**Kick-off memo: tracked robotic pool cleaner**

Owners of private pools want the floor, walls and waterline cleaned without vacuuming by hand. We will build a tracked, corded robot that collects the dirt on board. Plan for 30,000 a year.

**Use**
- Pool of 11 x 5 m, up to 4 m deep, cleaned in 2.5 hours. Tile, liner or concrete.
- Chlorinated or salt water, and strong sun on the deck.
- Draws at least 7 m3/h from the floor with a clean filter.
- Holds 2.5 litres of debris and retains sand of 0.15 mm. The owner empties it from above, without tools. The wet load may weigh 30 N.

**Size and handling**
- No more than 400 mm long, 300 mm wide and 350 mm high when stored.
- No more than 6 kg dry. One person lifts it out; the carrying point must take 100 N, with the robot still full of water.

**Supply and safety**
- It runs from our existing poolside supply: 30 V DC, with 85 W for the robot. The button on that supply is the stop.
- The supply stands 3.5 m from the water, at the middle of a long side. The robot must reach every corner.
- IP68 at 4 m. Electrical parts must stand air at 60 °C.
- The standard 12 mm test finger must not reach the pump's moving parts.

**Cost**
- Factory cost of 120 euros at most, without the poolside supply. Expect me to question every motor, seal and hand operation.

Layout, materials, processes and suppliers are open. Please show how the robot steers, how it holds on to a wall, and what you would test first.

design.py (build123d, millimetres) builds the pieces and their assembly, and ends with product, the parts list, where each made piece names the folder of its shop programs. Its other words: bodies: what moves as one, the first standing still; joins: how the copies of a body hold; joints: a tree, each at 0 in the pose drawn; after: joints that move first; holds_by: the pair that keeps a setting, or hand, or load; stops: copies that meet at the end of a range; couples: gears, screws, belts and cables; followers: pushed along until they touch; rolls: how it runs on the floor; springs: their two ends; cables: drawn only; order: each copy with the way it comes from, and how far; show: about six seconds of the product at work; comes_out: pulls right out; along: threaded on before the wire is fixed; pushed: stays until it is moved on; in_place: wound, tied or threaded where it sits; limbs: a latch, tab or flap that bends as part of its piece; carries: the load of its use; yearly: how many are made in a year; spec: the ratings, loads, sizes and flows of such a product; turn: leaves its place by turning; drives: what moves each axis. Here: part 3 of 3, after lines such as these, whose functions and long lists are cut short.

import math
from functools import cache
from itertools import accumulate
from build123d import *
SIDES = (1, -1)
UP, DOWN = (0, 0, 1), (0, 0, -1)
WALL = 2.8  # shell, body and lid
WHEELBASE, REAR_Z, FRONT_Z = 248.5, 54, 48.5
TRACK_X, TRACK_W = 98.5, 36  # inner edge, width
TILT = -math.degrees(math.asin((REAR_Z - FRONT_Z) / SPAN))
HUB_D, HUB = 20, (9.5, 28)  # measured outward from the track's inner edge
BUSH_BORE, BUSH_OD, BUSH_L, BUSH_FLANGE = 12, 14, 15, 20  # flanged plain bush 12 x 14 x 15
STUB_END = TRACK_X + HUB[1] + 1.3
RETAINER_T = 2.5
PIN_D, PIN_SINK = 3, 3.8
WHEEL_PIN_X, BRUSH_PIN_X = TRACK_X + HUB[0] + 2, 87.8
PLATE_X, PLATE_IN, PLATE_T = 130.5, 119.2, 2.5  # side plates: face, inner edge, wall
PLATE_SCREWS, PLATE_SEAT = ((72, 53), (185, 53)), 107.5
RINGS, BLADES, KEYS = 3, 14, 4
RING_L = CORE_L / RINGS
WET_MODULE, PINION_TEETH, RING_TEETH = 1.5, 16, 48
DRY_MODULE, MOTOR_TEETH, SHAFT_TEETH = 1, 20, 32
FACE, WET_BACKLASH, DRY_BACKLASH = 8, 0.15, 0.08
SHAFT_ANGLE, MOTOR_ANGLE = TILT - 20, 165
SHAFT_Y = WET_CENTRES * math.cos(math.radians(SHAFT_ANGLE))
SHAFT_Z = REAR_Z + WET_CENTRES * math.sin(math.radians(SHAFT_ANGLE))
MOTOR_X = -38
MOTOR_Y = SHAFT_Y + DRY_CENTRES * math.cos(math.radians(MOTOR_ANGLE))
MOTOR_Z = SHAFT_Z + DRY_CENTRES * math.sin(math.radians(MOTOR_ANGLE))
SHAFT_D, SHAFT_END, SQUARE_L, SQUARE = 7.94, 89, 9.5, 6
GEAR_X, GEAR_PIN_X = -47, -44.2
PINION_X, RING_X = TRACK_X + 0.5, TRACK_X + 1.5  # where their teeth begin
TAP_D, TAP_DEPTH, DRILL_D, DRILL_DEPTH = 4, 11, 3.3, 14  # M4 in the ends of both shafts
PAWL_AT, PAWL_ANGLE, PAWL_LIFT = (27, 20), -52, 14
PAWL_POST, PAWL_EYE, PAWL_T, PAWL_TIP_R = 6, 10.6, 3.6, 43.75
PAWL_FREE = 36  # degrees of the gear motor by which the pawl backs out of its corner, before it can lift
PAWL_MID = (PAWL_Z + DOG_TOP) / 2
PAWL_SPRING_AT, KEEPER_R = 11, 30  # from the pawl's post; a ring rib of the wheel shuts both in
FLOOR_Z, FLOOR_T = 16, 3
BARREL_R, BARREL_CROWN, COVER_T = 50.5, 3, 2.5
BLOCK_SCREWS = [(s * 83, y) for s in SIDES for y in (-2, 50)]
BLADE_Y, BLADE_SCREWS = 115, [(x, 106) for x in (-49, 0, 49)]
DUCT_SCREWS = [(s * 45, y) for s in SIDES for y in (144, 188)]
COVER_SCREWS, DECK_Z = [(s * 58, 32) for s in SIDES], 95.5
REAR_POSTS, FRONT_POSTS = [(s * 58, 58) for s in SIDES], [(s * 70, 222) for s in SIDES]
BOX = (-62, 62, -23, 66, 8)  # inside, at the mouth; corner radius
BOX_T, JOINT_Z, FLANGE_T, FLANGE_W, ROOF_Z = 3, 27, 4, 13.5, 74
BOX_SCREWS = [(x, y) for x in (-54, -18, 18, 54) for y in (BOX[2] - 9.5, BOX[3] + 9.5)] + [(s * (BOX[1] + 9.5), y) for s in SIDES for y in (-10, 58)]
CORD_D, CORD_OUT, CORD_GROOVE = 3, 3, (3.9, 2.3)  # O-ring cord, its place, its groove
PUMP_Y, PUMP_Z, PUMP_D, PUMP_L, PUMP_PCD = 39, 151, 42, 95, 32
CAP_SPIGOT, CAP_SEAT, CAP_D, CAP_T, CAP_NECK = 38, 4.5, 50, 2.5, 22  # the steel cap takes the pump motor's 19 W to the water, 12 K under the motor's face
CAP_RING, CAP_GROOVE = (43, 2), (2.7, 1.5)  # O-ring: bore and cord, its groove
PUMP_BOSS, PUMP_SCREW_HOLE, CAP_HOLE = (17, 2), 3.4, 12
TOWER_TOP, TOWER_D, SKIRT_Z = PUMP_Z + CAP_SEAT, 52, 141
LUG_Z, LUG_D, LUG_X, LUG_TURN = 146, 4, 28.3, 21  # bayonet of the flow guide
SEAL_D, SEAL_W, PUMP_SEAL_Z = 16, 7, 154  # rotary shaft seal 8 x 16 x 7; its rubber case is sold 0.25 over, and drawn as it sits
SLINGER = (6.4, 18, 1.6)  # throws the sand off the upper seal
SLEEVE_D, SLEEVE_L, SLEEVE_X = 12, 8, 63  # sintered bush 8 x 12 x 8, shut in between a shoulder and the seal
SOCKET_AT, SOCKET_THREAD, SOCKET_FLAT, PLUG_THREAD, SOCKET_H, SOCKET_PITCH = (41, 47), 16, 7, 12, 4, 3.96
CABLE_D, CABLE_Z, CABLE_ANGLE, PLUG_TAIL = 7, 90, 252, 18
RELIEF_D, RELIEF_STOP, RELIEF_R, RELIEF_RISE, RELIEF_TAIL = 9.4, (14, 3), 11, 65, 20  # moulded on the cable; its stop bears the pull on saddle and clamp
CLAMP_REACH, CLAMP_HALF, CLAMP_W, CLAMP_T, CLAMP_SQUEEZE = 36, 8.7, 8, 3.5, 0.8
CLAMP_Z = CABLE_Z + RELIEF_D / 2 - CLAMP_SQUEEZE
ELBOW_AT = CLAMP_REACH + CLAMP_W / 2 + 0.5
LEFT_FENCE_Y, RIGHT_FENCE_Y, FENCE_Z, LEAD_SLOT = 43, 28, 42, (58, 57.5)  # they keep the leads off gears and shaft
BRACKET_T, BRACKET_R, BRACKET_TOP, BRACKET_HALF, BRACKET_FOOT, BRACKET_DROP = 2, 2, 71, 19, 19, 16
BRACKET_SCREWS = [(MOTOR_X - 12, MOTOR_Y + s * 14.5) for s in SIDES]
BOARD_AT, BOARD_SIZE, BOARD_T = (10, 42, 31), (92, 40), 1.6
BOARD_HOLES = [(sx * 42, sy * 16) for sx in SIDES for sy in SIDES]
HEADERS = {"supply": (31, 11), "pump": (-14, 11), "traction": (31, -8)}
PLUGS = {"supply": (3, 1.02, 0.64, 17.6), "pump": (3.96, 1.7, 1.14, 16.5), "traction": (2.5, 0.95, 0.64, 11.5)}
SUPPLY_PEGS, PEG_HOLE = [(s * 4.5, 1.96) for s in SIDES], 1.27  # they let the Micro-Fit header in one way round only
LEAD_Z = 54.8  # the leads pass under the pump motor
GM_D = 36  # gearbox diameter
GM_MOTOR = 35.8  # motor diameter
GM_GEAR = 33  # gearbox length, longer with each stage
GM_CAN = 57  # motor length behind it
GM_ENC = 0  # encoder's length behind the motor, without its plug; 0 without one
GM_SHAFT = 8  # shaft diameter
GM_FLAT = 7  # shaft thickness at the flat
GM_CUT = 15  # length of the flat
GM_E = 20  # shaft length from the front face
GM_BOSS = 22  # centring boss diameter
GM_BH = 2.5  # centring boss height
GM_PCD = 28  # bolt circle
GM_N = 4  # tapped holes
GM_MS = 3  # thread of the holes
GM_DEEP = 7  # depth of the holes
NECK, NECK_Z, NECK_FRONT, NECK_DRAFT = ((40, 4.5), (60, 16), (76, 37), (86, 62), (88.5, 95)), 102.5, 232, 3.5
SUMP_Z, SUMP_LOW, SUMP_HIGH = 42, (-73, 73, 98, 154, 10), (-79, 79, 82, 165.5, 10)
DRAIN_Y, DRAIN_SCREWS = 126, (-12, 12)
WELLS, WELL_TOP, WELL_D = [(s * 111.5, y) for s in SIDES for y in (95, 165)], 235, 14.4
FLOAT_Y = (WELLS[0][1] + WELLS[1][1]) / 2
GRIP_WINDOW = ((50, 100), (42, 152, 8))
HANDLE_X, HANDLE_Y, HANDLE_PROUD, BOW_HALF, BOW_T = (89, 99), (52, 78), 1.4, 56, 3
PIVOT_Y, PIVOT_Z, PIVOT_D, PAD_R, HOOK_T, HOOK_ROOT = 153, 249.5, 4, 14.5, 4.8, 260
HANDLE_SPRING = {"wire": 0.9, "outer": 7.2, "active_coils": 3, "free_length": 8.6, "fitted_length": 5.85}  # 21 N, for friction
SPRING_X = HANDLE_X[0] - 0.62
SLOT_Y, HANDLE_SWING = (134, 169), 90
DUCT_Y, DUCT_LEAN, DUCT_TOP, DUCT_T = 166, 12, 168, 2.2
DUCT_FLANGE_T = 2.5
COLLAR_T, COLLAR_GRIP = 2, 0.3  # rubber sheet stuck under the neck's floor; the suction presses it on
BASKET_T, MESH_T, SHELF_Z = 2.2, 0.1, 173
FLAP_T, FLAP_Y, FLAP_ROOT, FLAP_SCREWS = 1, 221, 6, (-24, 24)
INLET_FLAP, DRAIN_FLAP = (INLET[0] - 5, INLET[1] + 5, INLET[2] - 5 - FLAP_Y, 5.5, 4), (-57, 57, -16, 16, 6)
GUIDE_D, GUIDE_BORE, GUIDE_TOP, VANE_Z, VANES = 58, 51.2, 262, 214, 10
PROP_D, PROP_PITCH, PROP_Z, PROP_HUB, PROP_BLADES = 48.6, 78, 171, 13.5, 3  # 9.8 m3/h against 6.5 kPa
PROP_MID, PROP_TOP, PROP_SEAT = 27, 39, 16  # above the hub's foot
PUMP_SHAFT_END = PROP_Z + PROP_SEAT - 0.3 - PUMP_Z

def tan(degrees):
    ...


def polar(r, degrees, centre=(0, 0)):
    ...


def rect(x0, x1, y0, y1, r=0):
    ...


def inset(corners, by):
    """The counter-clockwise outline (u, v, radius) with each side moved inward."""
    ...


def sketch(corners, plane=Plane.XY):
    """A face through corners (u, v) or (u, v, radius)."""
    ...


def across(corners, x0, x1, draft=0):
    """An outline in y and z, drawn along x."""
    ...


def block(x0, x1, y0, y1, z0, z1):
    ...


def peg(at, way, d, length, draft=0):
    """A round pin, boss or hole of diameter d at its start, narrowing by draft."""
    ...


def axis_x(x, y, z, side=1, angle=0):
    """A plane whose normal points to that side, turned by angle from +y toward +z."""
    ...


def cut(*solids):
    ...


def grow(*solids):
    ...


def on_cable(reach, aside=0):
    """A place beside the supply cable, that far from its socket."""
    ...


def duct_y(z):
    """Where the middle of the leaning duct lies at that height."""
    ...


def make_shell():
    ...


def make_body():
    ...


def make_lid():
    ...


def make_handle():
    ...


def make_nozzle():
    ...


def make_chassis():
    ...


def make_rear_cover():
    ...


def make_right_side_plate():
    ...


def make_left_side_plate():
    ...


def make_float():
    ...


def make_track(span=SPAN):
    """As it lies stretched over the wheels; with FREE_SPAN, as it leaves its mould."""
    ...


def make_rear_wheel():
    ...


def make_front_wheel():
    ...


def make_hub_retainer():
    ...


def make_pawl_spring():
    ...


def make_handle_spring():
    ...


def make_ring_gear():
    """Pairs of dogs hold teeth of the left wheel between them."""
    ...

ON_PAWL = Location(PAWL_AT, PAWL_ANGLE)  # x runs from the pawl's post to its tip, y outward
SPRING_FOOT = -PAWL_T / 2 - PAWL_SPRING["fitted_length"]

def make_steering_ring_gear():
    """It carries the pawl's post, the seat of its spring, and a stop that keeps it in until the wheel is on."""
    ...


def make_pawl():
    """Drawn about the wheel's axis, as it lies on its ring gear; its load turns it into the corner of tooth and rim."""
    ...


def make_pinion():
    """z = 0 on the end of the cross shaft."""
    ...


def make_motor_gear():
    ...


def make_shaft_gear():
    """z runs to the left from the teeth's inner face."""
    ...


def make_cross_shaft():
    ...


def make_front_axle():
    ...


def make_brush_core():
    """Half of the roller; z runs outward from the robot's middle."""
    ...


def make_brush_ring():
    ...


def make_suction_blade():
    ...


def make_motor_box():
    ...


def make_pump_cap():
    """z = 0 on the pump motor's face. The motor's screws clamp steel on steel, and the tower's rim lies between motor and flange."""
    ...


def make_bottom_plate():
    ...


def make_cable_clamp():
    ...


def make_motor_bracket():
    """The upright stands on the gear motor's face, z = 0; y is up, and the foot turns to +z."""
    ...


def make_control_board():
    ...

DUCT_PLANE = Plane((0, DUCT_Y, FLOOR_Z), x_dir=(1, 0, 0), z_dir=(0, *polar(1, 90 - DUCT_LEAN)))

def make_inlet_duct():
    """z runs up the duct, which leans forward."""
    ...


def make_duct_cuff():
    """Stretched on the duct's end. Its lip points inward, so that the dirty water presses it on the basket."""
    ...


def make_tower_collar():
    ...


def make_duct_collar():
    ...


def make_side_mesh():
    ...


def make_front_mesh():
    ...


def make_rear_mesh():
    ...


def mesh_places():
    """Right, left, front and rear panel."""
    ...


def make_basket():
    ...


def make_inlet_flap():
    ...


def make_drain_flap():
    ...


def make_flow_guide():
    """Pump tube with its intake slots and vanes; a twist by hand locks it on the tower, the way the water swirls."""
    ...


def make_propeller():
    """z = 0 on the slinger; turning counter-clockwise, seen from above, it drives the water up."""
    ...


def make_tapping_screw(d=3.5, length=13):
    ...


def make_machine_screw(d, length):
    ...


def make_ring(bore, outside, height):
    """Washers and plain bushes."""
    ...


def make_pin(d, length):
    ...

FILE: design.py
def make_spring_pin(length):
    with BuildPart() as pin:
        Cylinder(PIN_D / 2, length, align=(Align.CENTER, Align.CENTER, Align.MIN))
        chamfer(pin.edges().filter_by(GeomType.CIRCLE), 0.3)
        Cylinder(PIN_D / 2 - 0.6, 2 * length, mode=Mode.SUBTRACT)
        with Locations((0, -PIN_D / 2)):
            Box(0.36, PIN_D, 2 * length, mode=Mode.SUBTRACT)
    return pin.part


def make_flanged_bush():
    with BuildPart() as bush:
        with BuildSketch(Plane.XZ):
            add(sketch([(BUSH_BORE / 2, 1 - BUSH_L), (BUSH_OD / 2 - 0.45, 1 - BUSH_L), (BUSH_OD / 2, 1.8 - BUSH_L), (BUSH_OD / 2, 0), (BUSH_FLANGE / 2, 0), (BUSH_FLANGE / 2, 1), (BUSH_BORE / 2 + 0.3, 1), (BUSH_BORE / 2, 0.7)]))
        revolve(axis=Axis.Z)
    return bush.part


def make_shaft_seal():
    """The lip and its spring face the water, at +z."""
    h, w = (SEAL_D - 8) / 2, SEAL_W
    section = [(0.93, 0), (1, 0.1), (1, 0.9), (0.93, 1), (0.76, 1), (0.72, 0.95), (0.72, 0.28), (0.42, 0.28), (0.38, 0.56), (0.55, 0.66), (0.5, 0.95), (0.3, 0.95), (-0.03, 0.72), (0.2, 0.28), (0.22, 0)]
    with BuildPart() as seal:
        with BuildSketch(Plane.XZ):
            add(sketch([(4 + a * h, b * w) for a, b in section]))
        revolve(axis=Axis.Z)
    return seal.part


def make_box_seal():
    """An O-ring, as it lies in its groove."""
    path = sketch(inset(rect(*BOX), -CORD_OUT)).outer_wire()
    with BuildPart() as ring:
        with BuildSketch(Plane(path @ 0, z_dir=path % 0)):
            Circle(CORD_D / 2)
        sweep(path=path)
    return ring.part


def make_pump_motor():
    """The mounting face lies on z = 0."""
    boss_r, boss_h = PUMP_BOSS[0] / 2, PUMP_BOSS[1] - 0.1
    with BuildPart() as motor:
        with BuildSketch(Plane.XZ):
            add(sketch([(0, -PUMP_L - 2), (6, -PUMP_L - 2), (6, -PUMP_L), (PUMP_D / 2, -PUMP_L, 1.5), (PUMP_D / 2, 0, 1), (boss_r, 0), (boss_r, boss_h), (4.05, boss_h), (4.05, -12), (0, -12)]))
        revolve(axis=Axis.Z)
        with GridLocations(PUMP_PCD, 0, 2, 1):
            Cylinder(1.5, 14, mode=Mode.SUBTRACT)
        with Locations((0, 0, -PUMP_L - 2)), GridLocations(24, 0, 2, 1):
            Box(0.6, 4.8, 7)  # terminals
    return motor.part


def make_pump_motor_shaft():
    step, end = PROP_Z - SLINGER[2] - PUMP_Z, PUMP_SHAFT_END
    with BuildPart() as shaft:
        with BuildSketch(Plane.XZ):
            add(sketch([(0, -12), (4, -12), (4, step - 0.6), (3.7, step), (3, step), (3, end), (1.5, end), (1.5, end - 10), (0, end - 10)]))
        revolve(axis=Axis.Z)
        cut(block(2.5, 5, -4, 4, step, end))
    return shaft.part

def make_gm_gearbox():
    with BuildPart() as box:
        with Locations((0, 0, -GM_GEAR / 2)):
            Cylinder(GM_D / 2, GM_GEAR)
        chamfer(box.edges(), 0.4)
        with BuildSketch(Plane.XY.offset(-GM_DEEP - 1), Plane.XY.offset(2 - GM_GEAR)):
            Circle(GM_D / 2)
            Circle(GM_D / 2 - 0.4, mode=Mode.SUBTRACT)
        extrude(amount=0.5, mode=Mode.SUBTRACT)  # joints of front cover, ring gear and motor flange
        with Locations((0, 0, GM_BH / 2)):
            Cylinder(GM_BOSS / 2, GM_BH)
        with PolarLocations(GM_PCD / 2, GM_N, 45):
            Cylinder(GM_MS / 2, 2 * GM_DEEP, mode=Mode.SUBTRACT)
        Cylinder(GM_SHAFT / 2 + 0.1, 2 * GM_DEEP, mode=Mode.SUBTRACT)
    return box.part


def make_gm_motor():
    end = -GM_GEAR - GM_CAN
    with BuildPart() as motor:
        with Locations((0, 0, end + GM_CAN / 2)):
            Cylinder(GM_MOTOR / 2, GM_CAN)
        fillet(motor.edges().group_by(Axis.Z)[0], GM_MOTOR * 0.03)
        with Locations((0, 0, end + GM_CAN * 0.45)):
            Cylinder(GM_MOTOR / 2 + 0.08, GM_CAN * 0.6)  # flux ring rolled round the can
        if GM_ENC:
            with Locations((0, 0, end - GM_ENC / 2)):
                Cylinder(GM_MOTOR * 0.45, GM_ENC)  # encoder under its cap
            with Locations((0, -GM_MOTOR * 0.2, end - GM_ENC - 2)):
                Box(15, 5, 5)  # six-way plug
            with Locations((0, -GM_MOTOR * 0.2, end - GM_ENC - 3)):
                Box(13, 3.6, 4, mode=Mode.SUBTRACT)
        else:
            with Locations((0, 0, end - 1)):
                Cylinder(GM_MOTOR * 0.16, 2)  # rear bearing
            with Locations((GM_MOTOR * 0.33, 0, end - 2.5), (-GM_MOTOR * 0.33, 0, end - 2.5)):
                Box(0.5, GM_MOTOR * 0.09, 7)  # terminals
    return motor.part


def make_gm_shaft():
    with BuildPart() as shaft:
        with Locations((0, 0, (GM_E - GM_DEEP) / 2)):
            Cylinder(GM_SHAFT / 2, GM_E + GM_DEEP)
        chamfer(shaft.edges().group_by(Axis.Z)[-1], 0.4)
        with Locations((GM_FLAT, 0, GM_E - GM_CUT / 2)):
            Box(GM_SHAFT, GM_SHAFT, GM_CUT, mode=Mode.SUBTRACT)  # the flat
    return shaft.part


def make_supply_socket():
    """The flange's seat, with its seal, lies on z = 0."""
    with BuildPart() as socket:
        with BuildSketch(Plane.XZ):
            add(sketch([(0, -12), (SOCKET_THREAD / 2, -12), (SOCKET_THREAD / 2, 0), (10, 0), (10, SOCKET_H, 0.5), (PLUG_THREAD / 2, SOCKET_H), (PLUG_THREAD / 2, -5), (0, -5)]))
        revolve(axis=Axis.Z)
        cut(block(SOCKET_FLAT, 10, -10, 10, -12, 0))  # keeps it from turning in the roof
        with Locations((0, 0, -7)), GridLocations(SOCKET_PITCH, 0, 2, 1):
            Cylinder(0.9, 18)  # contacts
    return socket.part


def make_supply_plug():
    """Moulded on the cable, which leaves along +x; z = 0 on the socket's mouth."""
    level = CABLE_Z - ROOF_Z - BOX_T - SOCKET_H
    with BuildPart() as plug:
        with BuildSketch(Plane.XZ):
            add(sketch([(0, -8), (PLUG_THREAD / 2, -8), (PLUG_THREAD / 2, 0), (9, 0), (9, 4), (7.5, 4), (7.5, level + 7, 2), (0, level + 7)]))
        revolve(axis=Axis.Z)
        add(peg((0, 0, level), (1, 0, 0), 11, PLUG_TAIL, 3))
        with Locations(Location((0, 0, -7), (0, 0, -CABLE_ANGLE))), GridLocations(SOCKET_PITCH, 0, 2, 1):
            Cylinder(0.9, 12, mode=Mode.SUBTRACT)
    return plug.part


def relief_end(past=0):
    """Reach from the socket and height at which the cable leaves its bend relief, or that far beyond."""
    return polar(RELIEF_TAIL + past, RELIEF_RISE, polar(RELIEF_R, RELIEF_RISE - 90, (ELBOW_AT, CABLE_Z + RELIEF_R)))


def make_bend_relief():
    """x runs along the cable from the socket's axis."""
    (side, t), stop = RELIEF_STOP, CLAMP_REACH - CLAMP_W / 2 - 0.05
    rise, (u, v) = Vector(*polar(1, RELIEF_RISE)), relief_end(-RELIEF_TAIL)
    with BuildPart() as relief:
        add(across(rect(-side / 2, side / 2, CABLE_Z - side / 2, CABLE_Z + side / 2, 2), stop - t, stop))
        add(peg((stop, 0, CABLE_Z), (1, 0, 0), RELIEF_D, ELBOW_AT - stop))
        with BuildSketch(Plane.YZ.offset(ELBOW_AT)), Locations((0, CABLE_Z)):
            Circle(RELIEF_D / 2)
        revolve(axis=Axis((ELBOW_AT, 0, CABLE_Z + RELIEF_R), (0, -1, 0)), revolution_arc=RELIEF_RISE)
        add(peg((u, 0, v), (rise.X, 0, rise.Y), RELIEF_D, RELIEF_TAIL, 2))
    return relief.part


def make_o_ring(bore, cord):
    with BuildPart() as ring:
        Torus((bore + cord) / 2, cord / 2)
    return ring.part


def make_socket_nut():
    with BuildPart() as nut:
        with BuildSketch():
            RegularPolygon(9.5, 6, major_radius=False)
            Circle(SOCKET_THREAD / 2, mode=Mode.SUBTRACT)
        extrude(amount=3)
    return nut.part


def board_connector(name, header, plug, latch, pegs=()):
    """A keyed header with its plug in it: the plan and height of the header, the plan of the plug, and the latch."""
    pitch, _, pin, mated = PLUGS[name]
    *plan, top = header
    with BuildPart() as connector:
        grow(block(*plan, 0, top), block(*plug, top, mated), block(*latch), *(peg((x, y, 1), DOWN, PEG_HOLE - 0.15, 4) for x, y in pegs))
        with GridLocations(pitch, 0, 2, 1):
            Box(pin, pin, 7)  # pins
    return connector.part


def make_supply_connector():
    return board_connector("supply", (-4.8, 4.8, -1.9, 2.5, 9.9), (-3.4, 3.4, -1.9, 2.5), (-1.7, 1.7, -3.3, -1.9, 6, 15), SUPPLY_PEGS)


def make_pump_connector():
    return board_connector("pump", (-3.9, 3.9, -4.8, 3.7, 3.2), (-3.9, 3.9, -4.2, 2.2), (-2, 2, 2.2, 3.7, 3.2, 9.4))


def make_traction_connector():
    return board_connector("traction", (-3.75, 3.75, -3.2, 3.2, 7.5), (-3, 3, -2.4, 1.8), (-1.5, 1.5, 1.8, 3.2, 7.5, 11))


# ---------------------------------------------------------------- places

def at_x(x, y, z, side=1, angle=0):
    return axis_x(side * x, y, z, side, angle).location


def from_below(x, y, z):
    return Plane((x, y, z), z_dir=DOWN).location


def motor_frame(out=0, u=0, v=0):
    """On the gear motor's face, z toward the left, y up."""
    return Plane((MOTOR_X - out, MOTOR_Y - u, MOTOR_Z + v), x_dir=(0, -1, 0), z_dir=(-1, 0, 0)).location


AXLES = ((0, REAR_Z), (WHEELBASE, FRONT_Z))
MOTOR_GEAR_ANGLE = MOTOR_ANGLE + 180 / MOTOR_TEETH
RING_TURN = 360 / KEYS  # sets each ring's blades between those of the next
BOARD_TOP = BOARD_AT[2] + BOARD_T
FLAP_Z = SHELF_Z + BASKET_T
STEERING_RING = at_x(RING_X, 0, REAR_Z, 1, SHAFT_ANGLE)


def on_pawl(u, v):
    return tuple((STEERING_RING * ON_PAWL * Location((u, v, PAWL_MID))).position)


def header(name, pole=0):
    pitch, *_, mated = PLUGS[name]
    return [BOARD_AT[0] + HEADERS[name][0] + pole * pitch / 2, BOARD_AT[1] + HEADERS[name][1], BOARD_TOP + mated]


if __name__ == "__main__":
    screw, small_screw, m4_screw = make_tapping_screw(), make_tapping_screw(2.9, 9.5), make_machine_screw(4, 10)
    track, rear_wheel, front_wheel, retainer, bush = make_track(), make_rear_wheel(), make_front_wheel(), make_hub_retainer(), make_flanged_bush()
    pinion, core, ring, foam, seal = make_pinion(), make_brush_core(), make_brush_ring(), make_float(), make_shaft_seal()
    sleeve, washer, seal_washer = make_ring(8, SLEEVE_D, SLEEVE_L), make_ring(3.2, 7, 0.5), make_ring(3.6, 7.5, 1)
    drive_pin, pivot_pin, side_mesh = make_spring_pin(20), make_pin(PIVOT_D, 16), make_side_mesh()
    stub_screw, m3_short, m3_long = make_tapping_screw(4.2, 16), make_machine_screw(3, 6), make_machine_screw(3, 12)
    handle_spring = make_handle_spring()
    assembly = Compound(children=[
        Location() * make_chassis(),  # Chassis-1
        Location() * make_rear_cover(),  # Rear cover-1
        *[Location((x, y, DECK_Z + COVER_T)) * screw for x, y in COVER_SCREWS],  # Cover screw
        Location() * make_right_side_plate(),  # Right side plate-1
        Location() * make_left_side_plate(),  # Left side plate-1
        *[at_x(PLATE_SEAT + PLATE_T, y, z, s) * screw for s in SIDES for y, z in PLATE_SCREWS],  # Side plate screw
        Location() * make_suction_blade(),  # Suction blade-1
        *[from_below(x, y, FLOOR_Z - 2.5) * screw for x, y in BLADE_SCREWS],  # Blade screw
        *[at_x(TRACK_X, 0, REAR_Z, s, TILT) * track for s in SIDES],  # Track
        *[at_x(TRACK_X, 0, REAR_Z, s, SHAFT_ANGLE) * rear_wheel for s in SIDES],  # Rear wheel
        *[at_x(TRACK_X, WHEELBASE, FRONT_Z, s, TILT) * front_wheel for s in SIDES],  # Front wheel
        *[at_x(TRACK_X + HUB[1], y, z, s) * bush for y, z in AXLES for s in SIDES],  # Wheel bush
        *[at_x(STUB_END, y, z, s, 60) * retainer for y, z in AXLES for s in SIDES],  # Hub retainer
        *[at_x(STUB_END + RETAINER_T, 0, REAR_Z, s) * stub_screw for s in SIDES],  # Stub screw
        *[at_x(STUB_END + RETAINER_T, WHEELBASE, FRONT_Z, s) * m4_screw for s in SIDES],  # Axle screw, thread lock
        STEERING_RING * make_steering_ring_gear(),  # Steering ring gear-1
        STEERING_RING * make_pawl(),  # Pawl-1
        STEERING_RING * ON_PAWL * Plane((PAWL_SPRING_AT, SPRING_FOOT, PAWL_MID), z_dir=(0, 1, 0)).location * make_pawl_spring(),  # Pawl spring-1
        at_x(RING_X, 0, REAR_Z, -1, SHAFT_ANGLE) * make_ring_gear(),  # Ring gear-1
        *[at_x(SHAFT_END, SHAFT_Y, SHAFT_Z, s, SHAFT_ANGLE) * pinion for s in SIDES],  # Pinion
        *[at_x(SHAFT_END + 3, SHAFT_Y, SHAFT_Z, s) * m4_screw for s in SIDES],  # Pinion screw, thread lock
        *[at_x(TRACK_X + HUB[0] - 1.3, WHEELBASE, FRONT_Z, s) * bush for s in SIDES],  # Axle bush
        at_x(0, WHEELBASE, FRONT_Z, 1, TILT) * make_front_axle(),  # Front axle-1
        *[Plane((x, *polar(-10, TILT, AXLES[1])), z_dir=(0, *polar(1, TILT))).location * drive_pin for x in (BRUSH_PIN_X, -BRUSH_PIN_X, WHEEL_PIN_X)],  # Drive pin
        *[at_x(0, WHEELBASE, FRONT_Z, s, TILT) * core for s in SIDES],  # Brush core
        *[at_x(k * RING_L + 0.2, WHEELBASE, FRONT_Z, s, TILT + RING_TURN * (k + (s < 0))) * ring for s in SIDES for k in range(RINGS)],  # Brush ring
        Location() * make_motor_box(),  # Motor box-1
        *[Location((x, y, JOINT_Z + FLANGE_T)) * screw for x, y in BLOCK_SCREWS],  # Block screw
        Location() * make_bottom_plate(),  # Bottom plate-1
        Location((0, 0, JOINT_Z - CORD_GROOVE[1] / 2)) * make_box_seal(),  # Box seal-1
        *[from_below(x, y, JOINT_Z - FLANGE_T) * screw for x, y in BOX_SCREWS],  # Box screw
        Location(BOARD_AT) * make_control_board(),  # Control board-1
        *[Location((BOARD_AT[0] + u, BOARD_AT[1] + v, BOARD_TOP)) * small_screw for u, v in BOARD_HOLES],  # Board screw
        Location((*header("supply")[:2], BOARD_TOP)) * make_supply_connector(),  # Supply connector-1
        Location((*header("pump")[:2], BOARD_TOP)) * make_pump_connector(),  # Pump connector-1
        Location((*header("traction")[:2], BOARD_TOP)) * make_traction_connector(),  # Traction connector-1
        Location((*SOCKET_AT, ROOF_Z + BOX_T)) * make_supply_socket(),  # Supply socket-1
        Location((*SOCKET_AT, ROOF_Z - 3)) * make_socket_nut(),  # Socket nut-1
        Location((*SOCKET_AT, ROOF_Z + BOX_T + SOCKET_H), CABLE_ANGLE) * make_supply_plug(),  # Supply plug-1
        Location(SOCKET_AT, CABLE_ANGLE) * make_bend_relief(),  # Bend relief-1
        Location((*on_cable(CLAMP_REACH), CLAMP_Z), CABLE_ANGLE) * make_cable_clamp(),  # Cable clamp-1
        *[Location((*on_cable(CLAMP_REACH, s * CLAMP_HALF), CLAMP_Z + CLAMP_T)) * screw for s in SIDES],  # Clamp screw
        Location((0, PUMP_Y, PUMP_Z)) * make_pump_motor(),  # Pump motor-1
        Location((0, PUMP_Y, PUMP_Z)) * make_pump_motor_shaft(),  # Pump motor shaft-1
        Location((0, PUMP_Y, PUMP_Z)) * make_pump_cap(),  # Pump cap-1
        Location((0, PUMP_Y, TOWER_TOP - CAP_GROOVE[1] / 2)) * make_o_ring(*CAP_RING),  # Cap seal-1
        *[Location((s * PUMP_PCD / 2, PUMP_Y, TOWER_TOP + CAP_T)) * seal_washer for s in SIDES],  # Sealing washer
        *[Location((s * PUMP_PCD / 2, PUMP_Y, TOWER_TOP + CAP_T + 1)) * m3_long for s in SIDES],  # Pump motor screw, thread lock
        *[Location((0, PUMP_Y, PUMP_SEAL_Z + k * SEAL_W)) * seal for k in range(2)],  # Shaft seal
        *[at_x(SLEEVE_X + SLEEVE_L, SHAFT_Y, SHAFT_Z, s) * seal for s in SIDES],  # Shaft seal
        *[at_x(SLEEVE_X, SHAFT_Y, SHAFT_Z, s) * sleeve for s in SIDES],  # Shaft bush
        Location((0, PUMP_Y, PROP_Z - SLINGER[2])) * make_ring(*SLINGER),  # Slinger-1
        Location((0, PUMP_Y, PROP_Z)) * make_propeller(),  # Propeller-1
        Location((0, PUMP_Y, PROP_Z + PROP_SEAT + 3)) * m3_long,  # Propeller screw, thread lock-1
        motor_frame() * make_gm_gearbox(),  # Gearbox-1
        motor_frame() * Rot(Z=90) * make_gm_motor(),  # Gear motor-1
        at_x(-MOTOR_X, MOTOR_Y, MOTOR_Z, -1, MOTOR_GEAR_ANGLE) * make_gm_shaft(),  # Gear motor shaft-1
        motor_frame() * make_motor_bracket(),  # Motor bracket-1
        *[motor_frame(BRACKET_T, *polar(GM_PCD / 2, 45 + 90 * k)) * m3_short for k in range(4)],  # Gear motor screw, thread lock
        *[from_below(x, y, BRACKET_TOP - BRACKET_T) * small_screw for x, y in BRACKET_SCREWS],  # Bracket screw
        at_x(-GEAR_X, MOTOR_Y, MOTOR_Z, -1, MOTOR_GEAR_ANGLE) * make_motor_gear(),  # Motor gear-1
        at_x(-GEAR_X, SHAFT_Y, SHAFT_Z, -1, SHAFT_ANGLE) * make_shaft_gear(),  # Shaft gear-1
        at_x(0, SHAFT_Y, SHAFT_Z, 1, SHAFT_ANGLE) * make_cross_shaft(),  # Cross shaft-1
        Plane((GEAR_PIN_X, *polar(-8, SHAFT_ANGLE + 90, (SHAFT_Y, SHAFT_Z))), z_dir=(0, *polar(1, SHAFT_ANGLE + 90))).location * make_spring_pin(16),  # Gear pin-1
        Location() * make_body(),  # Body-1
        Location((0, PUMP_Y, NECK_Z - COLLAR_T)) * make_tower_collar(),  # Tower collar-1
        Location((0, duct_y(NECK_Z - COLLAR_T / 2), NECK_Z - COLLAR_T)) * make_duct_collar(),  # Duct collar-1
        *[Location((x, y, NECK_Z + WALL)) * screw for x, y in REAR_POSTS + FRONT_POSTS],  # Body screw
        Location((0, DRAIN_Y, SUMP_Z - FLAP_T)) * make_drain_flap(),  # Drain flap-1
        *[from_below(x, DRAIN_Y, SUMP_Z - FLAP_T) * washer for x in DRAIN_SCREWS],  # Flap washer
        *[from_below(x, DRAIN_Y, SUMP_Z - FLAP_T - 0.5) * small_screw for x in DRAIN_SCREWS],  # Flap screw
        *[Location((s * WELLS[0][0], FLOAT_Y, 0), 90 - 90 * s) * foam for s in SIDES],  # Float
        Location() * make_shell(),  # Shell-1
        *[from_below(x, y, WELL_TOP - WALL) * screw for x, y in WELLS],  # Shell screw
        DUCT_PLANE.location * make_inlet_duct(),  # Inlet duct-1
        DUCT_PLANE.location * make_duct_cuff(),  # Duct cuff-1
        *[from_below(x, y, FLOOR_Z - DUCT_FLANGE_T) * screw for x, y in DUCT_SCREWS],  # Duct screw
        Location((0, PUMP_Y, 0)) * make_flow_guide(),  # Flow guide-1
        Location() * make_nozzle(),  # Outlet nozzle-1
        Location() * make_basket(),  # Basket-1
        *[place * side_mesh for place, wall in mesh_places()[:2]],  # Side filter mesh
        mesh_places()[2][0] * make_front_mesh(),  # Front filter mesh-1
        mesh_places()[3][0] * make_rear_mesh(),  # Rear filter mesh-1
        Location((0, FLAP_Y, FLAP_Z)) * make_inlet_flap(),  # Non-return flap-1
        *[Location((x, FLAP_Y, FLAP_Z + FLAP_T)) * washer for x in FLAP_SCREWS],  # Flap washer
        *[Location((x, FLAP_Y, FLAP_Z + FLAP_T + 0.5)) * small_screw for x in FLAP_SCREWS],  # Flap screw
        Location() * make_lid(),  # Lid-1
        Location() * make_handle(),  # Handle-1
        *[at_x(HANDLE_X[0] - 3.1, PIVOT_Y, PIVOT_Z, s) * pivot_pin for s in SIDES],  # Handle pin
        *[at_x(SPRING_X, PIVOT_Y, PIVOT_Z, s) * handle_spring for s in SIDES],  # Handle spring
    ])


# ---------------------------------------------------------------- the product

def copies(name, *numbers):
    """The copies 1 to n, or those with the numbers given."""
    return [f"{name}-{k}" for k in (range(1, numbers[0] + 1) if len(numbers) == 1 else numbers)]


def made(name, material, finish, **more):
    return {name: {"folder": name.lower().replace(" ", "_").replace("-", "_"), "material": material, "finish": finish, **more}}


def stainless(bought, *names, finish="stainless steel"):
    return {name: {"bought": bought, "material": "stainless steel 316", "finish": finish} for name in names}


def thread(male, d, pitch, start, end):
    return {"male": male, "d": d, "pitch": pitch, "from": list(start), "to": list(end)}


def shaft_threads(half):
    return [thread(False, TAP_D, 0.7, (0, 0, s * half), (0, 0, s * (half - TAP_DEPTH))) for s in SIDES]


def put(names, way, travel):
    return {"put": [names] if isinstance(names, str) else names, "from": list(way), "travel": travel}


def each_side(name, travel, first=1):
    return [put(f"{name}-{first + k}", (s, 0, 0), travel) for k, s in enumerate(SIDES)]


def hinge(name, moves, at, axis=(1, 0, 0), on="frame", **more):
    return {"name": name, "type": "hinge", "on": on, "moves": moves, "at": list(at), "axis": list(axis), **more}


def spring(copy, bodies, start, end):
    return {"copy": copy, "from": [bodies[0], list(start)], "to": [bodies[1], list(end)]}


def lead(finish, *corners, d=1.8, r=5.6):
    """A wire from the first corner to the last, bent round each of the others."""
    points = [Vector(*c) for c in corners]
    ways = [(b - a).normalized() for a, b in zip(points, points[1:])]
    through = [(points[0], ways[0])]
    for p, before, after in zip(points[1:], ways, ways[1:]):
        reach = r * tan(before.get_angle(after) / 2)
        through += [(p - before * reach, before), (p + after * reach, after)]
    through = [(p, way) for (p, way), (ahead, _) in zip(through, through[1:] + [(points[-1], 0)]) if (ahead - p).length > 0.8] + [(points[-1], ways[-1])]
    return {"d": d, "finish": finish, "through": [["frame", list(p), list(way)] for p, way in through]}


def plugged(name, pole):
    """The last two corners of a lead: over its plug, and in it."""
    x, y, z = header(name, pole)
    return (x, y, max(z + 5.7, LEAD_Z)), (x, y, z)


def supply_lead(finish, pole):
    x, y, z = SOCKET_AT[0] + pole * SOCKET_PITCH / 2, SOCKET_AT[1], ROOF_Z + BOX_T - 16
    side, low, high = SOCKET_AT[0] + pole * 13.5, z - 5.7, ROOF_Z - 3
    return lead(finish, (x, y, z), (x, y, low), (side, y - 7, low), (side, y - 7, high), (side, y + 16, high), (side, y + 16, low), *plugged("supply", pole))


def tether(*places):
    return lead("black rubber", *((*on_cable(reach), z) for reach, z in places), d=CABLE_D)


WHITE, BLACK = "#ececec plastic", "#1b1b1b plastic"
CABLE = "floating cable 2 x 0.75, 15.2 m, with swivel"  # the robot always turns left, and the swivel lets the twist out
PUMP_MOTOR = "brushed DC motor 42 x 95, 30 V, 2800 rpm, 0.14 N m, 2 A, ball bearings, hard-chromed shaft, with suppression capacitors"
GEAR_MOTOR = "planetary gear motor 36 mm, 24 V, 200 rpm, 0.9 N m"
BUSH = {"bought": "flanged plain bush 12 x 14 x 15, flange 20, plastic", "material": "acetal (POM)", "finish": "dark grey plastic", "grams": 1.1}
SOCKET = "sealed panel socket M12, M16 panel thread with flat, 2 poles, IP68, 60 V 8 A"
SPRING_PIN = {"material": "stainless steel 316", "finish": "stainless steel", "flexible": True}
RIGHT, LEFT, AHEAD, PIN_WAY = (1, 0, 0), (-1, 0, 0), (0, 1, 0), (0, *polar(1, TILT))
MOTOR_END = MOTOR_X + GM_GEAR + GM_CAN + 3.5

product = {
    "name": "Tracked robotic pool cleaner",
    "yearly": 30000,
    "pieces": {
        **made("Chassis", "PP-GF30", BLACK), **made("Rear cover", "PP-GF30", BLACK),
        **made("Body", "ASA", WHITE), **made("Shell", "ASA", "#3d74b8 plastic"), **made("Lid", "ASA", WHITE), **made("Handle", "PBT-GF30", "#dd9526 plastic"),
        **made("Outlet nozzle", "ASA", WHITE), **made("Right side plate", "ASA", WHITE), **made("Left side plate", "ASA", WHITE), **made("Float", "foam", "white foam"),
        **made("Track", "TPU", "black rubber", set=True), **made("Rear wheel", "PP-GF30", BLACK), **made("Front wheel", "PP-GF30", BLACK), **made("Hub retainer", "acetal (POM)", BLACK),
        **made("Pawl", "acetal (POM)", "white plastic"), **made("Cable clamp", "PP-GF30", BLACK),
        **made("Pawl spring", "stainless steel 316", "stainless steel"), **made("Handle spring", "stainless steel 316", "stainless steel"),
        **made("Ring gear", "acetal (POM)", BLACK), **made("Steering ring gear", "acetal (POM)", BLACK), **made("Pinion", "PBT-GF30", BLACK),
        **made("Motor gear", "sintered steel", "dark steel"), **made("Shaft gear", "PA6-GF30", BLACK),
        **made("Cross shaft", "stainless steel 316", "stainless steel", threads=shaft_threads(SHAFT_END)),
        **made("Front axle", "stainless steel 316", "stainless steel", threads=shaft_threads(STUB_END)),
        **made("Brush core", "PP", BLACK), **made("Brush ring", "TPE", "light grey rubber"), **made("Suction blade", "TPE", "light grey rubber"),
        **made("Motor box", "PP-GF30", BLACK), **made("Pump cap", "stainless steel 316", "stainless steel"),
        **made("Bottom plate", "PP-GF30", BLACK), **made("Motor bracket", "galvanised steel DX51D", "zinc steel"), **made("Control board", "FR4", "green"),
        **made("Inlet duct", "PP", "dark grey plastic"), **made("Basket", "PP-GF30", "dark grey plastic"), **made("Duct cuff", "TPE", "light grey rubber"),
        **made("Tower collar", "rubber EPDM", "black rubber"), **made("Duct collar", "rubber EPDM", "black rubber"),
        **made("Side filter mesh", "fabric", "white fabric"), **made("Front filter mesh", "fabric", "white fabric"), **made("Rear filter mesh", "fabric", "white fabric"),
        **made("Non-return flap", "rubber EPDM", "black rubber"), **made("Drain flap", "rubber EPDM", "black rubber"),
        **made("Flow guide", "ABS", "light grey plastic"),
        **made("Propeller", "PP-GF30", BLACK),
        "Pump motor": {"bought": PUMP_MOTOR, "material": "zinc steel", "finish": "zinc steel", "grams": 560,
                       "threads": [thread(False, 3, 0.5, (s * PUMP_PCD / 2, 0, 0), (s * PUMP_PCD / 2, 0, -7)) for s in SIDES]},
        "Pump motor shaft": {"bought": PUMP_MOTOR, "material": "stainless steel 316", "finish": "stainless steel", "grams": 14,
                             "threads": [thread(False, 3, 0.5, (0, 0, PUMP_SHAFT_END), (0, 0, PUMP_SHAFT_END - 10))]},
        "Gear motor": {"bought": GEAR_MOTOR, "material": "zinc steel", "finish": "grey zinc steel", "grams": 215},
        "Gearbox": {"bought": GEAR_MOTOR, "material": "steel and zinc", "finish": "steel", "grams": 151.8,
                       "threads": [thread(False, 3, 0.5, (*polar(GM_PCD / 2, 45 + 90 * k), 0), (*polar(GM_PCD / 2, 45 + 90 * k), -7)) for k in range(4)]},
        "Gear motor shaft": {"bought": GEAR_MOTOR, "material": "steel C45", "finish": "steel", "grams": 11},
        "Wheel bush": BUSH, "Axle bush": BUSH,
        "Shaft bush": {"bought": "sintered bronze bush 8 x 12 x 8", "material": "sintered bronze", "finish": "bronze", "grams": 3.3},
        # The two on the pump shaft have grease between them
        "Shaft seal": {"bought": "rotary shaft seal 8 x 16 x 7, pressure type, 3 bar at 3000 rpm, FKM, stainless spring", "material": "rubber FKM", "finish": "black rubber", "grams": 2.5},
        "Cap seal": {"bought": "O-ring 43 x 2, EPDM", "material": "rubber EPDM", "finish": "black rubber", "grams": 0.6},
        "Slinger": {"bought": "large washer ISO 7093 M6, 6.4 x 18 x 1.6, stainless", "material": "stainless steel 316", "finish": "stainless steel", "grams": 2.8},
        "Box seal": {"bought": "O-ring 134 x 3, EPDM", "material": "rubber EPDM", "finish": "black rubber", "grams": 4},
        "Sealing washer": {"bought": "bonded seal M3, 3.6 x 7.5 x 1, stainless steel and FKM", "material": "stainless steel 316", "finish": "stainless steel", "grams": 0.2},
        "Supply socket": {"bought": SOCKET, "material": "PBT-GF30", "finish": "black plastic", "grams": 9,
                          "threads": [thread(True, SOCKET_THREAD, 1.5, (0, 0, -12), (0, 0, 0)), thread(False, PLUG_THREAD, 1, (0, 0, SOCKET_H), (0, 0, -5))]},
        # Its locking ring turns on it, and is drawn as part of it
        "Supply plug": {"bought": f"angled plug M12, 2 poles, IP68, 60 V 8 A, moulded on the {CABLE}", "material": "TPU", "finish": "black plastic", "grams": 10,
                        "threads": [thread(True, PLUG_THREAD, 1, (0, 0, -8), (0, 0, 0))]},
        "Bend relief": {"bought": f"bend relief with stop flange, moulded on the {CABLE}", "material": "TPU", "finish": "black plastic", "grams": 4},
        "Socket nut": {"bought": "panel nut M16 x 1.5", "material": "PBT-GF30", "finish": "black plastic", "grams": 1, "threads": [thread(False, SOCKET_THREAD, 1.5, (0, 0, 0), (0, 0, 3))]},
        # Each is a soldered header and the plug that pulls out of it, drawn as one
        "Supply connector": {"bought": "Molex Micro-Fit 3.0 header 43650-0215 and plug 43645-0200, 2 pins, 5 A", "material": "PA6", "finish": "black plastic", "grams": 1},
        "Pump connector": {"bought": "JST VH header and plug, 2 pins, 10 A", "material": "PA6", "finish": "white plastic", "grams": 1},
        "Traction connector": {"bought": "JST XA header B02B-XASK-1 and plug XAP-02V-1, 2 pins, 3 A", "material": "PA6", "finish": "white plastic", "grams": 0.6},
        **stainless("TAPPING 3.5x13", "Cover screw", "Side plate screw", "Blade screw", "Block screw", "Box screw", "Body screw", "Shell screw", "Duct screw", "Clamp screw"),
        **stainless("TAPPING 2.9x9.5", "Board screw", "Bracket screw", "Flap screw"), **stainless("TAPPING 4.2x16", "Stub screw", finish="blackened steel"),
        **stainless("ISO7045 M4x10", "Axle screw, thread lock", "Pinion screw, thread lock", finish="blackened steel"),
        **stainless("ISO7045 M3x12", "Pump motor screw, thread lock", "Propeller screw, thread lock"), **stainless("ISO7045 M3x6", "Gear motor screw, thread lock"),
        **stainless("ISO7089 M3", "Flap washer"),
        "Drive pin": {"bought": "slotted spring pin ISO 8752 3 x 20, stainless", "grams": 0.7, **SPRING_PIN},
        "Gear pin": {"bought": "slotted spring pin ISO 8752 3 x 16, stainless", "grams": 0.5, **SPRING_PIN},
        # The ridges, 4.25 across, bite in the lid's inner cheek; drawn plain
        "Handle pin": {"bought": "half-length grooved pin ISO 8745 4 x 16, stainless", "material": "stainless steel 316", "finish": "stainless steel", "grams": 1.6},
    },
    "bodies": {
        "frame": ["Chassis-1"],
        "propeller": ["Pump motor shaft-1", "Slinger-1", "Propeller-1", "Propeller screw, thread lock-1"],
        "gear motor output": ["Gear motor shaft-1", "Motor gear-1"],
        "cross shaft": ["Cross shaft-1", "Shaft gear-1", "Gear pin-1", *copies("Pinion", 2), *copies("Pinion screw, thread lock", 2)],
        "steering ring": ["Steering ring gear-1", "Pawl spring-1"],
        "pawl": ["Pawl-1"],
        "right rear wheel": ["Rear wheel-1", "Wheel bush-1"],
        "left ring": ["Ring gear-1"],
        "left rear wheel": ["Rear wheel-2", "Wheel bush-2"],
        "left front wheel": ["Front wheel-2", "Wheel bush-4"],
        "brush": ["Front wheel-1", "Wheel bush-3", "Front axle-1", *copies("Drive pin", 3), *copies("Brush core", 2), *copies("Brush ring", 2 * RINGS), *copies("Hub retainer", 3, 4), *copies("Axle screw, thread lock", 2)],
        "canister": ["Basket-1", *copies("Side filter mesh", 2), "Front filter mesh-1", "Rear filter mesh-1", "Non-return flap-1", *copies("Flap washer", 3, 4), *copies("Flap screw", 3, 4), "Lid-1", *copies("Handle pin", 2), *copies("Handle spring", 2)],
        "handle": ["Handle-1"],
    },
    "joins": [
        *([name, "Pump cap-1", "press"] for name in copies("Shaft seal", 2)),
        *([name, "Motor box-1", "press"] for name in copies("Shaft seal", 3, 4) + copies("Shaft bush", 2)),
        *([bush, name, "press"] for bush, name in zip(copies("Wheel bush", 4), copies("Rear wheel", 2) + copies("Front wheel", 2))),
        *([name, "Front axle-1", "press"] for name in copies("Drive pin", 3)),
        *([name, f"Brush core-{k // RINGS + 1}", "press"] for k, name in enumerate(copies("Brush ring", 2 * RINGS))),
        *([name, "Basket-1", "overmould"] for name in copies("Side filter mesh", 2) + ["Front filter mesh-1", "Rear filter mesh-1"]),
        *([name, "Lid-1", "press"] for name in copies("Handle pin", 2)),
        *([f"{name} connector-1", "Control board-1", "solder"] for name in ("Supply", "Pump", "Traction")),
        ["Gear pin-1", "Cross shaft-1", "press"], ["Motor gear-1", "Gear motor shaft-1", "glue"], ["Lid-1", "Basket-1", "snap"], ["Outlet nozzle-1", "Shell-1", "snap"],
        ["Tower collar-1", "Body-1", "glue"], ["Duct collar-1", "Body-1", "glue"], ["Duct cuff-1", "Inlet duct-1", "press"],
        ["Flow guide-1", "Motor box-1", "snap"],  # a bayonet with a detent
    ],

    "joints": [
        hinge("pump", "propeller", (0, PUMP_Y, PUMP_Z), UP),
        hinge("traction", "gear motor output", (MOTOR_X, MOTOR_Y, MOTOR_Z)),
        hinge("cross shaft", "cross shaft", (0, SHAFT_Y, SHAFT_Z), LEFT),
        hinge("steering ring", "steering ring", (RING_X + FACE, 0, REAR_Z), LEFT),
        hinge("pawl", "pawl", on_pawl(0, 0), LEFT, "steering ring", range=[0, PAWL_LIFT], after={"traction": -PAWL_FREE}),
        hinge("left ring", "left ring", (-RING_X - FACE, 0, REAR_Z), LEFT),
        hinge("right rear wheel", "right rear wheel", (TRACK_X + TRACK_W / 2, 0, REAR_Z), LEFT),
        hinge("left rear wheel", "left rear wheel", (-TRACK_X - TRACK_W / 2, 0, REAR_Z), LEFT),
        hinge("left front wheel", "left front wheel", (-TRACK_X - TRACK_W / 2, WHEELBASE, FRONT_Z), LEFT),
        hinge("brush", "brush", (0, WHEELBASE, FRONT_Z), LEFT),
        # The folded handle's hooks lock the canister; only once it is drawn out does the hand hold it
        {"name": "basket", "type": "slide", "on": "frame", "moves": "canister", "at": [0, PIVOT_Y, PIVOT_Z], "axis": UP, "range": [0, 230], "after": {"handle": 90}, "comes_out": True, "holds_by": "hand"},
        hinge("handle", "handle", (0, PIVOT_Y, PIVOT_Z), LEFT, "canister", range=[0, HANDLE_SWING], holds_by=["Handle spring-1", "Handle-1"]),
    ],
    "stops": [{"joint": "handle", "at": 0, "between": ["Handle-1", "Lid-1"]}, {"joint": "handle", "at": HANDLE_SWING, "between": ["Handle-1", "Lid-1"]},
              {"joint": "basket", "at": 0, "between": ["Lid-1", "Shell-1"]}],
    "couples": [
        {"follows": "cross shaft", "drive": "traction", "ratio": MOTOR_TEETH / SHAFT_TEETH, "between": ["Shaft gear-1", "Motor gear-1"]},
        {"follows": "steering ring", "drive": "cross shaft", "ratio": PINION_TEETH / RING_TEETH, "between": ["Steering ring gear-1", "Pinion-1"]},
        {"follows": "left ring", "drive": "cross shaft", "ratio": PINION_TEETH / RING_TEETH, "between": ["Ring gear-1", "Pinion-2"]},
        {"follows": "brush", "drive": "right rear wheel", "between": ["Front wheel-1", "Rear wheel-1"], "belt": "Track-1"},
        {"follows": "left front wheel", "drive": "left rear wheel", "between": ["Front wheel-2", "Rear wheel-2"], "belt": "Track-2"},
    ],
    "followers": [{"joint": "right rear wheel", "between": ["Rear wheel-1", "Pawl-1"], "pushed": True},
                  {"joint": "left rear wheel", "between": ["Rear wheel-2", "Ring gear-1"], "pushed": True}],
    "springs": [spring("Pawl spring-1", ("steering ring", "pawl"), on_pawl(PAWL_SPRING_AT, SPRING_FOOT), on_pawl(PAWL_SPRING_AT, -PAWL_T / 2)),
                *(spring(f"Handle spring-{k + 1}", ("canister", "handle"), *((s * x, PIVOT_Y, PIVOT_Z) for x in (SPRING_X, SPRING_X + HANDLE_SPRING["fitted_length"]))) for k, s in enumerate(SIDES))],
    # The inflow bends the flap open; it falls shut when the pump stops
    "limbs": [{"name": "flap", "of": "Non-return flap-1", "box": [[INLET_FLAP[0] - 1, INLET_FLAP[2] - 1, -1], [INLET_FLAP[1] + 1, -FLAP_ROOT, FLAP_T + 1]],
               "at": [0, FLAP_Y - FLAP_ROOT, FLAP_Z + FLAP_T], "axis": LEFT, "range": [0, 60]}],
    "carries": [{"on": ["Basket-1"], "newtons": 30}],
    "rolls": {"along": AHEAD, "wheels": [["left rear wheel", "Rear wheel-2"], ["right rear wheel", "Rear wheel-1"]], "driven_by": "left rear wheel"},
    "drives": [{"joint": "pump", "by": ["Pump motor-1", "Pump motor shaft-1"], "rated": 0.14, "peak": 0.4, "speed": 16800},
               {"joint": "traction", "by": ["Gearbox-1", "Gear motor shaft-1"], "rated": 0.9, "peak": 1.5, "speed": 1080}],
    # Supply: one rail, 30 V DC and 3 A from the poolside box, whose button is the stop; its floating cable plugs into the supply socket.
    # Socket to J1, then fuse, the MOSFET Q2 against wrong polarity, and a surge diode; a regulator makes 3.3 V, 20 mA, for the controller and the tilt sensor on the board.
    # Pump motor, 2 A: J2, switched by the MOSFET Q1 over a shunt. Gear motor, 1 A and 1.65 A at most, held to 0.8 A while the pump runs, pulsed down to 24 V: J3, from the bridge U2 over a shunt.
    "cables": [
        # The floating cable runs through its bend relief, and on to the poolside box; only its first stretch is drawn
        tether((PLUG_TAIL, CABLE_Z), (CLAMP_REACH - CLAMP_W / 2 - RELIEF_STOP[1], CABLE_Z)), tether(relief_end(), relief_end(12)),
        # Each lead lies in a loop ahead of the fences, so that it is plugged in with the bottom plate 65 off the box
        supply_lead("red plastic", -1), supply_lead("black plastic", 1),
        lead("red plastic", (-12, PUMP_Y + 2.4, 53.5), (-12, 48.5, 53.5), (-46, 48.5, 53.5), (-46, 60, LEAD_Z), (-17, 60, LEAD_Z), *plugged("pump", -1)),
        lead("black plastic", (12, PUMP_Y + 2.4, 51), (12, 47, 51), (-20, 45.5, 51), (-49, 45.5, 53.5), (-49, 63, LEAD_Z), (-8, 63, LEAD_Z), *plugged("pump", 1)),
        lead("red plastic", (MOTOR_END, MOTOR_Y + 1.6, MOTOR_Z + 11.8), (MOTOR_END, 8, MOTOR_Z + 11.8), (LEAD_SLOT[0], 20, 56.3), (LEAD_SLOT[0], 34.5, 56.3), (LEAD_SLOT[0], 32, 69),
             (25, 32, 69), (25, 32, LEAD_Z), *plugged("traction", -1)),
        lead("black plastic", (MOTOR_END, MOTOR_Y + 1.6, MOTOR_Z - 11.8), (MOTOR_END, 8, MOTOR_Z - 11.8), (LEAD_SLOT[0], 18, 54), (LEAD_SLOT[0], 37, 54), (LEAD_SLOT[0], 35, 68.5),
             (28, 35, 68.5), (28, 37, 57), *plugged("traction", 1)),
    ],
    "order": [
        put("Chassis-1", UP, 100),
        put("Suction blade-1", DOWN, 20), put(copies("Blade screw", 3), DOWN, 20),
        *({"group": f"brush half {k + 1}", "steps": [put(f"Brush core-{k + 1}", UP, 100), *(put(f"Brush ring-{k * RINGS + n + 1}", (s, 0, 0), 100) for n in range(RINGS))]} for k, s in enumerate(SIDES)),
        {"group": "roller", "steps": [put("Front axle-1", UP, 30), put(["@brush half 1"], RIGHT, 135), put(["@brush half 2"], LEFT, 135), put(copies("Drive pin", 2), PIN_WAY, 60)]},
        put(["@roller"], DOWN, 110), *each_side("Axle bush", 40), put("Drive pin-3", PIN_WAY, 60),
        {"group": "gear motor", "steps": [put(["Gearbox-1", "Gear motor-1", "Gear motor shaft-1"], UP, 50), put("Motor bracket-1", LEFT, 30), put(copies("Gear motor screw, thread lock", 4), LEFT, 30), put("Motor gear-1", LEFT, 20)]},
        {"group": "board", "steps": [put("Control board-1", UP, 20), put(["Supply connector-1", "Pump connector-1", "Traction connector-1"], UP, 20)]},
        {"group": "bottom plate", "steps": [put("Bottom plate-1", UP, 20), put("Box seal-1", UP, 20), put(["@board"], UP, 20), put(copies("Board screw", 4), UP, 20)]},
        {"group": "motor block", "steps": [
            put("Motor box-1", UP, 150), *each_side("Shaft bush", 25),
            put("Cap seal-1", UP, 20), put("Pump cap-1", UP, 20), put(["Pump motor-1", "Pump motor shaft-1"], DOWN, 170),
            put(copies("Sealing washer", 2), UP, 40), put(copies("Pump motor screw, thread lock", 2), UP, 45), put("Shaft seal-1", UP, 40), put("Shaft seal-2", UP, 35),
            put("Supply socket-1", UP, 50), put("Socket nut-1", DOWN, 55),
            put(["@gear motor"], DOWN, 55), put(copies("Bracket screw", 2), DOWN, 60),
            {"put": ["Shaft gear-1"], "path": [[0, *polar(-2.5, MOTOR_ANGLE)], [0, 0, -45]]},
            put("Cross shaft-1", RIGHT, 185), put("Gear pin-1", (0, *polar(1, SHAFT_ANGLE - 90)), 35), *each_side("Shaft seal", 25, 3),
            put(["@bottom plate"], DOWN, 35), put(copies("Box screw", len(BOX_SCREWS)), DOWN, 25),
            put("Slinger-1", UP, 25), put("Propeller-1", UP, 25), put("Propeller screw, thread lock-1", UP, 35)]},
        put(["@motor block"], UP, 110), put(copies("Block screw", 4), UP, 100),
        *each_side("Pinion", 55), *each_side("Pinion screw, thread lock", 55),
        put("Rear cover-1", UP, 160), put(copies("Cover screw", 2), UP, 40),
        put(["Supply plug-1", "Bend relief-1"], UP, 40), put("Cable clamp-1", UP, 30), put(copies("Clamp screw", 2), UP, 30),
        {"group": "body", "steps": [
            put("Body-1", UP, 200), put(["Tower collar-1", "Duct collar-1"], DOWN, 70), put("Drain flap-1", DOWN, 20), put(copies("Flap washer", 2), DOWN, 20), put(copies("Flap screw", 2), DOWN, 20)]},
        put(["@body"], UP, 180), put(copies("Body screw", 4), UP, 140), put(copies("Float", 2), UP, 90),
        put("Inlet duct-1", tuple(-DUCT_PLANE.z_dir), 180), put(copies("Duct screw", 4), DOWN, 20), put("Duct cuff-1", tuple(DUCT_PLANE.z_dir), 20),
        {**put("Flow guide-1", UP, 140), "turn": {"at": [0, PUMP_Y, LUG_Z], "axis": UP, "angle": -LUG_TURN}},
        # The panels lie in the mould, and the basket is shot round them
        {"group": "basket", "steps": [
            put("Basket-1", UP, 200), {"put": [*copies("Side filter mesh", 2), "Front filter mesh-1", "Rear filter mesh-1"], "in_place": "poured"},
            put("Non-return flap-1", UP, 90), put(copies("Flap washer", 3, 4), UP, 90), put(copies("Flap screw", 3, 4), UP, 90)]},
        {"group": "top", "steps": [
            put("Shell-1", UP, 160), put("Outlet nozzle-1", UP, 30), put("Lid-1", UP, 70), {**put("Handle-1", UP, 40), "turn": {"at": [0, PIVOT_Y, PIVOT_Z], "axis": LEFT, "angle": 80}},
            {"put": copies("Handle spring", 2), "path": [[0, -16, 0], [0, 0, -150]]},
            *({"put": [f"Handle pin-{k + 1}"], "path": [[-25 * s, 0, 0], [0, 0, -150]]} for k, s in enumerate(SIDES)), put(["@basket"], DOWN, 150)]},
        put(["@top"], UP, 200), put(copies("Shell screw", 4), DOWN, 230),
        {"group": "steering ring", "steps": [put("Steering ring gear-1", RIGHT, 35), {"group": "pawl", "steps": [put("Pawl-1", RIGHT, 15), put("Pawl spring-1", tuple(Vector(on_pawl(0, -1)) - Vector(on_pawl(0, 0))), 10)]}, put(["@pawl"], RIGHT, 15)]},
        put(["@steering ring"], RIGHT, 35), put("Ring gear-1", LEFT, 35),
        *({"group": f"wheel {k + 1}", "steps": [put(name, UP, 50), put(f"Wheel bush-{k + 1}", (SIDES[k % 2], 0, 0), 25)]} for k, name in enumerate(copies("Rear wheel", 2) + copies("Front wheel", 2))),
        *(put([f"@wheel {k + 1}"], (SIDES[k % 2], 0, 0), 35) for k in range(4)),
        *each_side("Hub retainer", 15), *each_side("Hub retainer", 15, 3), *each_side("Stub screw", 30), *each_side("Axle screw, thread lock", 30),
        put("Right side plate-1", RIGHT, 35), put("Left side plate-1", LEFT, 35), put(copies("Side plate screw", 2), RIGHT, 45), put(copies("Side plate screw", 3, 4), LEFT, 45),
        # Each track is seated in one wheel and stretched over the other, which gives it the length drawn
        {"put": ["Track-1"], "in_place": "wound"}, {"put": ["Track-2"], "in_place": "wound"},
    ],
    "show": [
        {"move": {"traction": 2160, "pump": 5400}, "seconds": 2.5, "steady": True},
        {"move": {"traction": 2160 - PAWL_FREE, "pawl": PAWL_LIFT}, "seconds": 0.2},
        {"move": {"traction": 1260}, "seconds": 1, "steady": True},
        {"move": {"handle": 90}, "seconds": 0.8},
        {"move": {"basket": 220}, "seconds": 1.5},
    ],
    "spec": {"size": [269, 351, None], "grams": 5400, "volts": 30, "watts": 85, "ip": 68, "depth_m": 4, "ambient": 60,
             "loads": [{"on": "Body-1", "newtons": 100, "way": [0, 0.8, 0.6], "at": [0, 272, GRIP_WINDOW[1][1] + 3]}],  # the robot, full of water, on its grip
             "flows": [{"of": "water", "bar": 0.1, "in": [0, DUCT_Y + 1, FLOOR_Z + 3], "out": [0, PUMP_Y - 12, GUIDE_TOP + 18], "open": {"flap": 60}, "shut": {"flap": 0}}]},
}
